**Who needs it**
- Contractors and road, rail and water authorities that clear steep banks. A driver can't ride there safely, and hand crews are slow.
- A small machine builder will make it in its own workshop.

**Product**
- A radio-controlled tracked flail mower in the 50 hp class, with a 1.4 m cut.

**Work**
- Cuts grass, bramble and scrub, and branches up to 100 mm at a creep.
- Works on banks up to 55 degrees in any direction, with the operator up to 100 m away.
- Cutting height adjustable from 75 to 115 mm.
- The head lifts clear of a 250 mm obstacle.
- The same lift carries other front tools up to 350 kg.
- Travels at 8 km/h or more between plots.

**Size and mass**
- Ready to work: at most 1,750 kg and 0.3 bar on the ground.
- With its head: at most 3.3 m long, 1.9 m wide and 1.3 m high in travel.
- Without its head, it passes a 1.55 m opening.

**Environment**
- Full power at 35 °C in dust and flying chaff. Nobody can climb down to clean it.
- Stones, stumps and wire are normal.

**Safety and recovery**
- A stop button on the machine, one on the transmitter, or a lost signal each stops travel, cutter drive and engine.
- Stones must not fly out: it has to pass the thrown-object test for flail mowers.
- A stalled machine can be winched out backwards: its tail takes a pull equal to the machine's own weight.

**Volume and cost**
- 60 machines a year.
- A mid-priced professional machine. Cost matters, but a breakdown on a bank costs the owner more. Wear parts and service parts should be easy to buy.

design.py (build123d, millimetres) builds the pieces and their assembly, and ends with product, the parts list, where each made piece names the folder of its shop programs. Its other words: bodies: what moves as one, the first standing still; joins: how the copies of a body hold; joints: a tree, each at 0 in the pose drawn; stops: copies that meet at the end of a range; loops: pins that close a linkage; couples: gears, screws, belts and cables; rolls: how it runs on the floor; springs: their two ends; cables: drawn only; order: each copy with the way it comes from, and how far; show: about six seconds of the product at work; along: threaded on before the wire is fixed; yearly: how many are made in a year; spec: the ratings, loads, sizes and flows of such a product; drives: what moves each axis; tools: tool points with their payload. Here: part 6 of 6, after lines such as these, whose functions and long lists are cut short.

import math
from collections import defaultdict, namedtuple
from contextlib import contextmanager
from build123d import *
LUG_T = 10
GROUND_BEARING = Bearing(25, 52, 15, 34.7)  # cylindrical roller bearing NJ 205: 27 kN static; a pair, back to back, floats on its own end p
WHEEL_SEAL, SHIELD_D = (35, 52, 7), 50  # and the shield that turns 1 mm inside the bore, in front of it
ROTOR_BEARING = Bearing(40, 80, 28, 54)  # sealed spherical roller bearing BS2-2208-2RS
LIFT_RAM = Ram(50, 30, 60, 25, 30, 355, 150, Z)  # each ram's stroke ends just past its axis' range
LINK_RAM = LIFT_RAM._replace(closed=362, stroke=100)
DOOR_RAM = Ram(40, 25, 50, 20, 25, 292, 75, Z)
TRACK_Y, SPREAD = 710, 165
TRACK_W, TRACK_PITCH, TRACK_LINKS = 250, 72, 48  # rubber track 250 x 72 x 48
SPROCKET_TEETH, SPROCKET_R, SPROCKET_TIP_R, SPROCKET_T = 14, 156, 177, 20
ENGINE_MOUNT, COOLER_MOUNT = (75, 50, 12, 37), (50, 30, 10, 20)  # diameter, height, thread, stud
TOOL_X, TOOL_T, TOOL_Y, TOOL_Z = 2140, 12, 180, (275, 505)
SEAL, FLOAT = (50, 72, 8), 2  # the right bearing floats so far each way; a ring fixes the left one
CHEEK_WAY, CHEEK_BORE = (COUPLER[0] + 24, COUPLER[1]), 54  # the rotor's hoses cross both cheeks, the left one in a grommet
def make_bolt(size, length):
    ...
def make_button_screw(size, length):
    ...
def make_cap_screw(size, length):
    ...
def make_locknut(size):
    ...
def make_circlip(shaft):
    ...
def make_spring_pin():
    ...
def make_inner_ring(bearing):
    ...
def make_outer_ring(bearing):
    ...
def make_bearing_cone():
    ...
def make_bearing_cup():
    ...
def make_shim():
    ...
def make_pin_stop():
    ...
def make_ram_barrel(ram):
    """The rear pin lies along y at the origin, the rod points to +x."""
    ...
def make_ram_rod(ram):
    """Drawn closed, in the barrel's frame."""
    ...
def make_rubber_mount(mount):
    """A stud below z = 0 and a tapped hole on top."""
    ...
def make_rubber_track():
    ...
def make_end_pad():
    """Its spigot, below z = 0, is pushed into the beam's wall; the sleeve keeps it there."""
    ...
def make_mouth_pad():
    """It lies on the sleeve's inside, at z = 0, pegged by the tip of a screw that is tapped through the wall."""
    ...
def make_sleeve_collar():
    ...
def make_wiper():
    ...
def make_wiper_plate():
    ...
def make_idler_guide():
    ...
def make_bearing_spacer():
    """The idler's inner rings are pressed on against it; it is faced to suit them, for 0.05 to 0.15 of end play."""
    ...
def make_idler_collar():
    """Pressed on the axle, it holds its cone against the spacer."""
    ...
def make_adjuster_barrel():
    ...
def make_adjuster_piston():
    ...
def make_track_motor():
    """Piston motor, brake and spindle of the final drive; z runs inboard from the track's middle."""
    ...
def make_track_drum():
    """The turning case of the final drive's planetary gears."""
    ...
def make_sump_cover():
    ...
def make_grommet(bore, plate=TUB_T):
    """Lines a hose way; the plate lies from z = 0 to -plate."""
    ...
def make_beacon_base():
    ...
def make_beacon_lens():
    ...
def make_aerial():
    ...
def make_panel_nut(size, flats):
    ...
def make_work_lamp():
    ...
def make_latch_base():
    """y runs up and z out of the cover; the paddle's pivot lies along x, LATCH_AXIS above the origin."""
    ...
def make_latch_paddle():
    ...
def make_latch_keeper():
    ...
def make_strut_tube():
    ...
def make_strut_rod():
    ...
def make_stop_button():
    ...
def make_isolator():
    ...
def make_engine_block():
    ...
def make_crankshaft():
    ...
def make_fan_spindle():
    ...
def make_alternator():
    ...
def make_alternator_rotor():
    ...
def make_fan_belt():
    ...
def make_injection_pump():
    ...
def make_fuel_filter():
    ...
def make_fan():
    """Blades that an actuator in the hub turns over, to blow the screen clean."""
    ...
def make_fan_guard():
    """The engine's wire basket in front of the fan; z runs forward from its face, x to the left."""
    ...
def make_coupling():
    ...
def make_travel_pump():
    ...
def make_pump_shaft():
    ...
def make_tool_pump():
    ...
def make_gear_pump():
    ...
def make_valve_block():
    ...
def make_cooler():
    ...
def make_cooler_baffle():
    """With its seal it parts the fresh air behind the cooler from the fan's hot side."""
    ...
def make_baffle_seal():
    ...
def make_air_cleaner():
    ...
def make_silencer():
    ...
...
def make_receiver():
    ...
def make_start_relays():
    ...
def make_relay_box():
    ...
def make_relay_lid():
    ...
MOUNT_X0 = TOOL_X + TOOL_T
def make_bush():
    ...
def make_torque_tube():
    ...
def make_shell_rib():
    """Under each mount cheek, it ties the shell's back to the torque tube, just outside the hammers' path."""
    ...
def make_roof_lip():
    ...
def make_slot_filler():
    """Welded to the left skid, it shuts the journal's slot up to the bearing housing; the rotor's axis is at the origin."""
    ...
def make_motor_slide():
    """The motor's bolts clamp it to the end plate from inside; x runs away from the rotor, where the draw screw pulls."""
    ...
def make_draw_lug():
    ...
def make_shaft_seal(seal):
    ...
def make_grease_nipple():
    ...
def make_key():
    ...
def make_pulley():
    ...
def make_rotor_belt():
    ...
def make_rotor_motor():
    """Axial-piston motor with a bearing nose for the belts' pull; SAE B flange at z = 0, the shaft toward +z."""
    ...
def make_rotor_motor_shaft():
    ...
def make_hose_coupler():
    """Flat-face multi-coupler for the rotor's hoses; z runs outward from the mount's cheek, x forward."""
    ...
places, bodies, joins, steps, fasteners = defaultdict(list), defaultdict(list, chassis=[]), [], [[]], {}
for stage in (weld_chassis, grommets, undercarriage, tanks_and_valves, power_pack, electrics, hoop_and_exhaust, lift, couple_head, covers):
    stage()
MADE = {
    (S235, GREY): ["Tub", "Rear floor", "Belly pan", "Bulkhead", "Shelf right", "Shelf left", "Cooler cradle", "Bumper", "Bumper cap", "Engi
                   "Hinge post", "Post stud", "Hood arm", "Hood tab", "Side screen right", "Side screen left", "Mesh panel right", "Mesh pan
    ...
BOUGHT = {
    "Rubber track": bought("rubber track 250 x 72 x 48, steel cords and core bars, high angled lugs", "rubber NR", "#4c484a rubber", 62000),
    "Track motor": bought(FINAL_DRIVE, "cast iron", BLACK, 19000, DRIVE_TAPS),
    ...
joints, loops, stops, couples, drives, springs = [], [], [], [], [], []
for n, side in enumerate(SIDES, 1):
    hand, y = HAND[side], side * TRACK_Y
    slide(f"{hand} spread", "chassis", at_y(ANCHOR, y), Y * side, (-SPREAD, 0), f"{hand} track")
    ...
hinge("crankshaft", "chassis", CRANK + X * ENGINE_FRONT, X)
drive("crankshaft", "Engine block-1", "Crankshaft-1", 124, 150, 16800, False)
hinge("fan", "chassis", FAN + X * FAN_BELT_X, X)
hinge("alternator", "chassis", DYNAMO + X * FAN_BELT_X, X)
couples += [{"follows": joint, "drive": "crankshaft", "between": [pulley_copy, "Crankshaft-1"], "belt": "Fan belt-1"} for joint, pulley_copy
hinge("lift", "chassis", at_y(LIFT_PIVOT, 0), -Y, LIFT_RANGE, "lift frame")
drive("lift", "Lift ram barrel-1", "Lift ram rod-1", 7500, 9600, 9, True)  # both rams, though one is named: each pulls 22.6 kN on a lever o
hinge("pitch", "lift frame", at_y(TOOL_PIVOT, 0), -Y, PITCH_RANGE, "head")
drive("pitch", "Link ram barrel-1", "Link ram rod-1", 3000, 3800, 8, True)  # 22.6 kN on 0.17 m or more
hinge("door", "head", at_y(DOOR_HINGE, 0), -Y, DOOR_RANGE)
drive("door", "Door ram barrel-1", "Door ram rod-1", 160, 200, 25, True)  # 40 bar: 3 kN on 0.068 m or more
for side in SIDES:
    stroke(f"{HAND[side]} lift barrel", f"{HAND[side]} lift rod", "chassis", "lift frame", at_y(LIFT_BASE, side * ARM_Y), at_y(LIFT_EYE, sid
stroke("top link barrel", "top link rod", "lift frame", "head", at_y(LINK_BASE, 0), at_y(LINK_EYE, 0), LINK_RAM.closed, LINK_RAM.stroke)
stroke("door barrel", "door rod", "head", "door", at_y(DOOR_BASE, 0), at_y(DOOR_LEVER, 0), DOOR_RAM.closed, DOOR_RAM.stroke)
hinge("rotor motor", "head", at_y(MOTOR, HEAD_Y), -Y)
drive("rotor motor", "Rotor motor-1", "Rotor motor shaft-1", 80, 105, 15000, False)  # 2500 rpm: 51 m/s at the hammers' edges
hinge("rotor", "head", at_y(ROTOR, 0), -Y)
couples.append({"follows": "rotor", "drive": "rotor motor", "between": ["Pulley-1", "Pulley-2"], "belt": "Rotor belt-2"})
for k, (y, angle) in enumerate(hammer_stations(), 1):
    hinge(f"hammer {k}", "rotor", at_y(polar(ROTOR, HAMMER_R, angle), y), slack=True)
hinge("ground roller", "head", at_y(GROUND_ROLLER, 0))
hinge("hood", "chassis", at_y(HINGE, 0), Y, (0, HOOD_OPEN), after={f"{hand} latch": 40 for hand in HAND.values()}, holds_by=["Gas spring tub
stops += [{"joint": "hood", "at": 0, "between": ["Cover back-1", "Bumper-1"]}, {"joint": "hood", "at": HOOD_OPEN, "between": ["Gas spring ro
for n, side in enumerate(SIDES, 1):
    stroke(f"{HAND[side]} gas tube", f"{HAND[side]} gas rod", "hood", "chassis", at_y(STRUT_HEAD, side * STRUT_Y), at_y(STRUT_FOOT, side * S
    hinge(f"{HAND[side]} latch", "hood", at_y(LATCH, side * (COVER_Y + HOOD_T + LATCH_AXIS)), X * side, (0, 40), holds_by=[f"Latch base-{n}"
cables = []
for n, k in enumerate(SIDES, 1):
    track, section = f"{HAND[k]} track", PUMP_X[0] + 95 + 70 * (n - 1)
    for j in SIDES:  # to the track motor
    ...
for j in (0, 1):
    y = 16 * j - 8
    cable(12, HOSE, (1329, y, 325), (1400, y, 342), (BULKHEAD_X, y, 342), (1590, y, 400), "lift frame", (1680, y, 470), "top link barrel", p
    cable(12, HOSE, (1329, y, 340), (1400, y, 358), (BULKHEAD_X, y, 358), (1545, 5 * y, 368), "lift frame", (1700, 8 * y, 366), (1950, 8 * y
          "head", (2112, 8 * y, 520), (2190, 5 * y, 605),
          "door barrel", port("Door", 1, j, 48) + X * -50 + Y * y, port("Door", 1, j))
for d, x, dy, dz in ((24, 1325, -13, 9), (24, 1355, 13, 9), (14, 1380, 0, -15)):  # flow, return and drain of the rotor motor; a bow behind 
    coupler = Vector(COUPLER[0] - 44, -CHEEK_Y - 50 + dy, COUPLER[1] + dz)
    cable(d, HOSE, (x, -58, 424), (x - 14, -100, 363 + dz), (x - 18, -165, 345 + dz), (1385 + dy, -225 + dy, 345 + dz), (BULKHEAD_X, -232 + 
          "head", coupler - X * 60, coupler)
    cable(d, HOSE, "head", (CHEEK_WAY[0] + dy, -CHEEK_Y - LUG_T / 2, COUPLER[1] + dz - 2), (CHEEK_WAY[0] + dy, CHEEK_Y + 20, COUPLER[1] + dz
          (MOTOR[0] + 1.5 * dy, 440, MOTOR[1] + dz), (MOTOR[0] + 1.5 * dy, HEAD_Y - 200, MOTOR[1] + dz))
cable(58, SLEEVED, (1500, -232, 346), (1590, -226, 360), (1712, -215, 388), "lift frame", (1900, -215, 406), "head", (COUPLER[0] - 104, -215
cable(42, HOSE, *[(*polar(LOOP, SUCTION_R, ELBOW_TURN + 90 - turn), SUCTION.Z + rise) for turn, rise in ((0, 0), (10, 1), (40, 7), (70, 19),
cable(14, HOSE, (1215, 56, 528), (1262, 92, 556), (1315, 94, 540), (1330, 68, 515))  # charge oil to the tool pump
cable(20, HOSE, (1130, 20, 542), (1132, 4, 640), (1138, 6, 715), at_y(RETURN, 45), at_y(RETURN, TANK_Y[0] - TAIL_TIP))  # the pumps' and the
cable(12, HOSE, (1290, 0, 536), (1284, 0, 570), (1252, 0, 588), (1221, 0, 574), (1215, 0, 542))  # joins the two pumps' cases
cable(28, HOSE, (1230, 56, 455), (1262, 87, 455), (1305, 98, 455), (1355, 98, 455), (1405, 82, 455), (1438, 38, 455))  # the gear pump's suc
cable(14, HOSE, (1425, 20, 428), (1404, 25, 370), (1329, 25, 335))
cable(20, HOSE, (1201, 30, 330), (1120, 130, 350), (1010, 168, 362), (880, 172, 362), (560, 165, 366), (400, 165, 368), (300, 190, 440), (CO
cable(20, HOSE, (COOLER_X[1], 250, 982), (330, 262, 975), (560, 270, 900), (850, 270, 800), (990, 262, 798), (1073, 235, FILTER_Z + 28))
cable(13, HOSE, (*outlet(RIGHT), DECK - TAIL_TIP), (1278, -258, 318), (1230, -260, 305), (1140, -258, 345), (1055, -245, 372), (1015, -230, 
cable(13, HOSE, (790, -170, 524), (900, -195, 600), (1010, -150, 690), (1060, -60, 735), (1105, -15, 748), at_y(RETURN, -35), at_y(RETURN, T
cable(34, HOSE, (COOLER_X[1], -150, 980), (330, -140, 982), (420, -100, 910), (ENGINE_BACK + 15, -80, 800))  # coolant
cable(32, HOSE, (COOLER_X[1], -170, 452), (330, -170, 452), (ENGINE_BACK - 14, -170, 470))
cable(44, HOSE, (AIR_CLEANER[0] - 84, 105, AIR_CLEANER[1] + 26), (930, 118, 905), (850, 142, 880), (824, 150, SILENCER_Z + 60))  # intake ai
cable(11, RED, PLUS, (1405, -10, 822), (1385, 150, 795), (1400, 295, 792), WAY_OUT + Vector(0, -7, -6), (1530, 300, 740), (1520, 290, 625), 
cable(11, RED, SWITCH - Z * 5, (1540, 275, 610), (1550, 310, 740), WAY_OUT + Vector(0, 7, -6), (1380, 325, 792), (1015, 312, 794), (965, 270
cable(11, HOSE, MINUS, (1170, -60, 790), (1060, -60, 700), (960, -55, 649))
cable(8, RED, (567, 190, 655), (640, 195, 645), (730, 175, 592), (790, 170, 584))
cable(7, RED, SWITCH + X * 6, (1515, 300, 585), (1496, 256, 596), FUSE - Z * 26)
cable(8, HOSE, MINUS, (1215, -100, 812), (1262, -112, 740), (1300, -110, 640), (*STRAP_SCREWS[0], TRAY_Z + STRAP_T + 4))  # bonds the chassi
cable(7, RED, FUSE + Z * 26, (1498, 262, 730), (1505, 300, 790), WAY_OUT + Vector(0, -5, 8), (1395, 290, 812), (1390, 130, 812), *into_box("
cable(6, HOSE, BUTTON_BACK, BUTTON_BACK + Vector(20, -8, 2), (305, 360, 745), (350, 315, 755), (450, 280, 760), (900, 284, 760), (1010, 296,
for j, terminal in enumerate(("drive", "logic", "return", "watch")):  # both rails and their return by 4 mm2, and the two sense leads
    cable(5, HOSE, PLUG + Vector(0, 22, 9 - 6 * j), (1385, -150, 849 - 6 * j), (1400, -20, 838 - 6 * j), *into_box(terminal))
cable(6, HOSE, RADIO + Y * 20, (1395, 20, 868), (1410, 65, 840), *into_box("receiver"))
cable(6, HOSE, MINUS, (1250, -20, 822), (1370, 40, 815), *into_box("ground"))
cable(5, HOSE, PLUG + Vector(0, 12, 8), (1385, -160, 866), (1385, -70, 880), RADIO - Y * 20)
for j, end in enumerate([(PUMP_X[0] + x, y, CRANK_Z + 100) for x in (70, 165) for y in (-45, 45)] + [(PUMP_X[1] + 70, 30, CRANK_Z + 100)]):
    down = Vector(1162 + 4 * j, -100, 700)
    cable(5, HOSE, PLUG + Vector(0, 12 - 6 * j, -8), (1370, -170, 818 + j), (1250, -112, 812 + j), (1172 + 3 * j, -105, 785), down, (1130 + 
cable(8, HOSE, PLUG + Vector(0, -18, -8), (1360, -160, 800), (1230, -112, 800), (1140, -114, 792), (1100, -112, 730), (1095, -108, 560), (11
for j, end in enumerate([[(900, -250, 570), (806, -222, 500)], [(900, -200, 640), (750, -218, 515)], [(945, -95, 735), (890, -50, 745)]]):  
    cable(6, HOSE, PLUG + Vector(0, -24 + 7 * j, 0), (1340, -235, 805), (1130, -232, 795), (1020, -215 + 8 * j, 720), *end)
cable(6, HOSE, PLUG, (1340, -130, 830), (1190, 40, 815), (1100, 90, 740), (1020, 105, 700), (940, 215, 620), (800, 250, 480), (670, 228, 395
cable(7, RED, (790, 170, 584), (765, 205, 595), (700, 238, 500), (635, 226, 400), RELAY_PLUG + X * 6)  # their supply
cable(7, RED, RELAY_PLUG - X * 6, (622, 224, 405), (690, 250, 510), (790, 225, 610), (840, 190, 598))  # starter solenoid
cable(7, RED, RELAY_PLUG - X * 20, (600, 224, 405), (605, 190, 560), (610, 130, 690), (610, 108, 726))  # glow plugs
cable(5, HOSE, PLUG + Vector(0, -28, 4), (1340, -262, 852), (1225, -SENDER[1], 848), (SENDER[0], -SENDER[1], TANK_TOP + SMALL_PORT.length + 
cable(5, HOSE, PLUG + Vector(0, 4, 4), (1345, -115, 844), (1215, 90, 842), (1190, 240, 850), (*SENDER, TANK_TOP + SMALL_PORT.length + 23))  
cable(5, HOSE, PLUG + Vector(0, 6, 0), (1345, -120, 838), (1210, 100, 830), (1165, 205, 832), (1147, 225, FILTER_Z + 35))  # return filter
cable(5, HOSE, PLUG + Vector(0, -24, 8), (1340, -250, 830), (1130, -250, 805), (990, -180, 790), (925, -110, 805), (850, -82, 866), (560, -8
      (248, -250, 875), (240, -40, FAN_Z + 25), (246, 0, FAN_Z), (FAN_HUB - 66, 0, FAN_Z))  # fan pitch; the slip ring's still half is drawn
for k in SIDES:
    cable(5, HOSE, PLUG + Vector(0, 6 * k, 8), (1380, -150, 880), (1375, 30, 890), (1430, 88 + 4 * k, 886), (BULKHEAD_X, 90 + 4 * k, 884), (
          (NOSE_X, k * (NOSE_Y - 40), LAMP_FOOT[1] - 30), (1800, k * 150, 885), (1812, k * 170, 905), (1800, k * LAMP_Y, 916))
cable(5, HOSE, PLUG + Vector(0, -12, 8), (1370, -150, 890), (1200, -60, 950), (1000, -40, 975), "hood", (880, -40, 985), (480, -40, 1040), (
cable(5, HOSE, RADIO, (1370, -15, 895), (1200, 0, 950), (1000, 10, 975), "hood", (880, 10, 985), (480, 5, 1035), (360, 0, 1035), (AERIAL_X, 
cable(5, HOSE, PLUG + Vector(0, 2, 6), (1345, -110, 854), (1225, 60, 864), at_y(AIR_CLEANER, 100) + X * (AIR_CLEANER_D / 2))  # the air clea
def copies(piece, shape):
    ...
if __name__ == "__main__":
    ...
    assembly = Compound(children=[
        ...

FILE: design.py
        *copies("Adjuster barrel", make_adjuster_barrel()),  # Adjuster barrel
        *copies("Adjuster piston", make_adjuster_piston()),  # Adjuster piston
        *copies("Wheel bearing inner ring", make_bearing_cone()),  # Wheel bearing inner ring
        *copies("Wheel bearing outer ring", make_bearing_cup()),  # Wheel bearing outer ring
        *copies("Shim", make_shim()),  # Shim
        *copies("Ground bearing inner ring", make_inner_ring(GROUND_BEARING)),  # Ground bearing inner ring
        *copies("Ground bearing outer ring", make_outer_ring(GROUND_BEARING)),  # Ground bearing outer ring
        *copies("Track motor", make_track_motor()),  # Track motor
        *copies("Track drum", make_track_drum()),  # Track drum
        *copies("Rubber track", make_rubber_track()),  # Rubber track
        *copies("Valve block", make_valve_block()),  # Valve block
        *copies("Filler neck", make_filler_neck()),  # Filler neck
        *copies("Filler cap", make_filler_cap()),  # Filler cap
        *copies("Return filter", make_return_filter()),  # Return filter
        *copies("Engine mount", make_rubber_mount(ENGINE_MOUNT)),  # Engine mount
        *copies("Locknut M12", make_locknut(12)),  # Locknut M12
        *copies("Engine block", make_engine_block()),  # Engine block
        *copies("Crankshaft", make_crankshaft()),  # Crankshaft
        *copies("Fan spindle", make_fan_spindle()),  # Fan spindle
        *copies("Alternator", make_alternator()),  # Alternator
        *copies("Alternator rotor", make_alternator_rotor()),  # Alternator rotor
        *copies("Injection pump", make_injection_pump()),  # Injection pump
        *copies("Fuel filter", make_fuel_filter()),  # Fuel filter
        *copies("Fan guard", make_fan_guard()),  # Fan guard
        *copies("Fan belt", make_fan_belt()),  # Fan belt
        *copies("Fan", make_fan()),  # Fan
        *copies("Coupling", make_coupling()),  # Coupling
        *copies("Travel pump", make_travel_pump()),  # Travel pump
        *copies("Pump shaft", make_pump_shaft()),  # Pump shaft
        *copies("Tool pump", make_tool_pump()),  # Tool pump
        *copies("Gear pump", make_gear_pump()),  # Gear pump
        *copies("Cooler", make_cooler()),  # Cooler
        *copies("Cooler mount", make_rubber_mount(COOLER_MOUNT)),  # Cooler mount
        *copies("Battery", make_battery()),  # Battery
        *copies("Main fuse", make_main_fuse()),  # Main fuse
        *copies("Controller", make_controller()),  # Controller
        *copies("Receiver", make_receiver()),  # Receiver
        *copies("Relay box", make_relay_box()),  # Relay box
        *copies("Relay lid", make_relay_lid()),  # Relay lid
        *copies("Air cleaner", make_air_cleaner()),  # Air cleaner
        *copies("Locknut M10", make_locknut(10)),  # Locknut M10
        *copies("Silencer", make_silencer()),  # Silencer
        *copies("Bush", make_bush()),  # Bush
        *copies("Circlip 30", make_circlip(30)),  # Circlip 30
        *copies("Lift ram barrel", make_ram_barrel(LIFT_RAM)),  # Lift ram barrel
        *copies("Lift ram rod", make_ram_rod(LIFT_RAM)),  # Lift ram rod
        *copies("Circlip 25", make_circlip(25)),  # Circlip 25
        *copies("Locknut M8", make_locknut(8)),  # Locknut M8
        *copies("Locknut M16", make_locknut(16)),  # Locknut M16
        *copies("Shaft seal", make_shaft_seal(SEAL)),  # Shaft seal
        *copies("Wheel seal", make_shaft_seal(WHEEL_SEAL)),  # Wheel seal
        *copies("Rotor bearing inner ring", make_inner_ring(ROTOR_BEARING)),  # Rotor bearing inner ring
        *copies("Rotor bearing outer ring", make_outer_ring(ROTOR_BEARING)),  # Rotor bearing outer ring
        *copies("Grease nipple", make_grease_nipple()),  # Grease nipple
        *copies("Rotor motor", make_rotor_motor()),  # Rotor motor
        *copies("Rotor motor shaft", make_rotor_motor_shaft()),  # Rotor motor shaft
        *copies("Key", make_key()),  # Key
        *copies("Pulley", make_pulley()),  # Pulley
        *copies("Rotor belt", make_rotor_belt()),  # Rotor belt
        *copies("Door ram barrel", make_ram_barrel(DOOR_RAM)),  # Door ram barrel
        *copies("Door ram rod", make_ram_rod(DOOR_RAM)),  # Door ram rod
        *copies("Hose coupler", make_hose_coupler()),  # Hose coupler
        *copies("Cheek grommet", make_grommet(CHEEK_BORE, LUG_T)),  # Cheek grommet
        *copies("Latch keeper", make_latch_keeper()),  # Latch keeper
        *copies("Stop button", make_stop_button()),  # Stop button
        *copies("Switch nut", make_panel_nut(22, 27)),  # Switch nut
        *copies("Isolator", make_isolator()),  # Isolator
        *copies("Beacon base", make_beacon_base()),  # Beacon base
        *copies("Beacon lens", make_beacon_lens()),  # Beacon lens
        *copies("Aerial", make_aerial()),  # Aerial
        *copies("Aerial nut", make_panel_nut(16, 22)),  # Aerial nut
        *copies("Circlip 12", make_circlip(12)),  # Circlip 12
        *copies("Gas spring tube", make_strut_tube()),  # Gas spring tube
        *copies("Gas spring rod", make_strut_rod()),  # Gas spring rod
        *copies("Circlip 8", make_circlip(8)),  # Circlip 8
        *copies("Latch base", make_latch_base()),  # Latch base
        *copies("Latch paddle", make_latch_paddle()),  # Latch paddle
        *copies("Work lamp", make_work_lamp()),  # Work lamp
        *copies("Sleeve collar", make_sleeve_collar()),  # Sleeve collar
        *copies("Pin stop", make_pin_stop()),  # Pin stop
        *copies("Idler guide", make_idler_guide()),  # Idler guide
        *copies("Bearing spacer", make_bearing_spacer()),  # Bearing spacer
        *copies("Idler collar", make_idler_collar()),  # Idler collar
        *copies("Spring pin", make_spring_pin()),  # Spring pin
        *copies("Wiper plate", make_wiper_plate()),  # Wiper plate
        *copies("Wiper", make_wiper()),  # Wiper
        *copies("Mouth pad", make_mouth_pad()),  # Mouth pad
        *copies("End pad", make_end_pad()),  # End pad
        *copies("Sump cover", make_sump_cover()),  # Sump cover
        *copies("Start relays", make_start_relays()),  # Start relays
        *copies("Suction elbow", make_suction_elbow()),  # Suction elbow
        *copies("Drain plug", make_drain_plug()),  # Drain plug
        *copies("Level sender", make_level_sender()),  # Level sender
        *copies("Cooler baffle", make_cooler_baffle()),  # Cooler baffle
        *copies("Baffle seal", make_baffle_seal()),  # Baffle seal
        *copies("Torque tube", make_torque_tube()),  # Torque tube
        *copies("Shell rib", make_shell_rib()),  # Shell rib
        *copies("Roof lip", make_roof_lip()),  # Roof lip
        *copies("Draw lug", make_draw_lug()),  # Draw lug
        *copies("Motor slide", make_motor_slide()),  # Motor slide
        *copies("Slot filler", make_slot_filler()),  # Slot filler
        *copies("Oil hose tail", make_hose_tail(13)),  # Oil hose tail
        *copies("Fuel hose tail", make_hose_tail(8)),  # Fuel hose tail
        *copies("Link ram barrel", make_ram_barrel(LINK_RAM)),  # Link ram barrel
        *copies("Link ram rod", make_ram_rod(LINK_RAM)),  # Link ram rod
        *copies("Bolt M6x10", make_bolt(6, 10)),  # Bolt M6x10
        *copies("Bolt M6x12", make_bolt(6, 12)),  # Bolt M6x12
        *copies("Bolt M6x16", make_bolt(6, 16)),  # Bolt M6x16
        *copies("Bolt M8x16", make_bolt(8, 16)),  # Bolt M8x16
        *copies("Bolt M8x20", make_bolt(8, 20)),  # Bolt M8x20
        *copies("Bolt M8x60", make_bolt(8, 60)),  # Bolt M8x60
        *copies("Bolt M8x130", make_bolt(8, 130)),  # Bolt M8x130
        *copies("Bolt M10x16", make_bolt(10, 16)),  # Bolt M10x16
        *copies("Bolt M10x20", make_bolt(10, 20)),  # Bolt M10x20
        *copies("Bolt M10x25", make_bolt(10, 25)),  # Bolt M10x25
        *copies("Bolt M10x30", make_bolt(10, 30)),  # Bolt M10x30
        *copies("Bolt M10x65", make_bolt(10, 65)),  # Bolt M10x65
        *copies("Bolt M10x75", make_bolt(10, 75)),  # Bolt M10x75
        *copies("Bolt M12x20", make_bolt(12, 20)),  # Bolt M12x20
        *copies("Bolt M12x25", make_bolt(12, 25)),  # Bolt M12x25
        *copies("Bolt M12x30", make_bolt(12, 30)),  # Bolt M12x30
        *copies("Bolt M12x40", make_bolt(12, 40)),  # Bolt M12x40
        *copies("Bolt M16x30", make_bolt(16, 30)),  # Bolt M16x30
        *copies("Bolt M16x80", make_bolt(16, 80)),  # Bolt M16x80
        *copies("Button screw M3x8", make_button_screw(3, 8)),  # Button screw M3x8
        *copies("Button screw M4x12", make_button_screw(4, 12)),  # Button screw M4x12
        *copies("Button screw M5x8", make_button_screw(5, 8)),  # Button screw M5x8
        *copies("Button screw M5x12", make_button_screw(5, 12)),  # Button screw M5x12
        *copies("Button screw M6x10", make_button_screw(6, 10)),  # Button screw M6x10
        *copies("Button screw M6x12", make_button_screw(6, 12)),  # Button screw M6x12
        *copies("Button screw M8x25", make_button_screw(8, 25)),  # Button screw M8x25
        *copies("Button screw M10x12", make_button_screw(10, 12)),  # Button screw M10x12
        *copies("Button screw M10x16", make_button_screw(10, 16)),  # Button screw M10x16
        *copies("Button screw M10x20", make_button_screw(10, 20)),  # Button screw M10x20
        *copies("Cap screw M8x20", make_cap_screw(8, 20)),  # Cap screw M8x20
        *copies("Cap screw M8x45", make_cap_screw(8, 45)),  # Cap screw M8x45
        *copies("Cap screw M10x25", make_cap_screw(10, 25)),  # Cap screw M10x25
        *copies("Cap screw M10x35", make_cap_screw(10, 35)),  # Cap screw M10x35
        *copies("Cap screw M12x30", make_cap_screw(12, 30)),  # Cap screw M12x30
    ])

product = {
    "name": "Radio-controlled tracked flail mower",
    "yearly": 60,
    "pieces": {**{name: {"folder": name.lower().replace(" ", "_"), "material": material, "finish": finish} for (material, finish), names in MADE.items() for name in names},
               **BOUGHT, **{name: {"bought": standard} for name, standard in fasteners.items()}},
    "bodies": dict(bodies),
    "joins": joins,
    "joints": joints,
    "loops": loops,
    "stops": stops,
    "couples": couples,
    "springs": springs,
    "drives": drives,
    "rolls": {"along": [1, 0, 0], "wheels": [["ground roller", "Ground tube-1"]]},
    "tools": [{"on": "Tool plate-1", "at": [MOUNT_X0, 0, sum(TOOL_Z) / 2], "payload_kg": 350}],  # the heaviest tool that the lift takes, an estimate; it goes in place of the head, not on top of it
    "cables": cables,
    "order": steps[0],
    "show": [{"move": {"lift": 22, "crankshaft": 720}, "seconds": 1.2},
             {"move": {"right spread": -SPREAD, "left spread": -SPREAD, "pitch": -12, "door": 40}, "seconds": 1.2},
             {"move": {"right spread": 0, "left spread": 0, "pitch": 0, "door": 0, "lift": 0, "rotor motor": 720}, "seconds": 1.4},
             {"move": {"roll": TRACK_PITCH * SPROCKET_TEETH, "right sprocket": 360, "left sprocket": 360, "rotor motor": 3600, "crankshaft": 3600}, "seconds": 2.5, "steady": True}],
    "spec": {"size": [None, 1670, 1160], "grams": 1460000, "volts": 12},
}
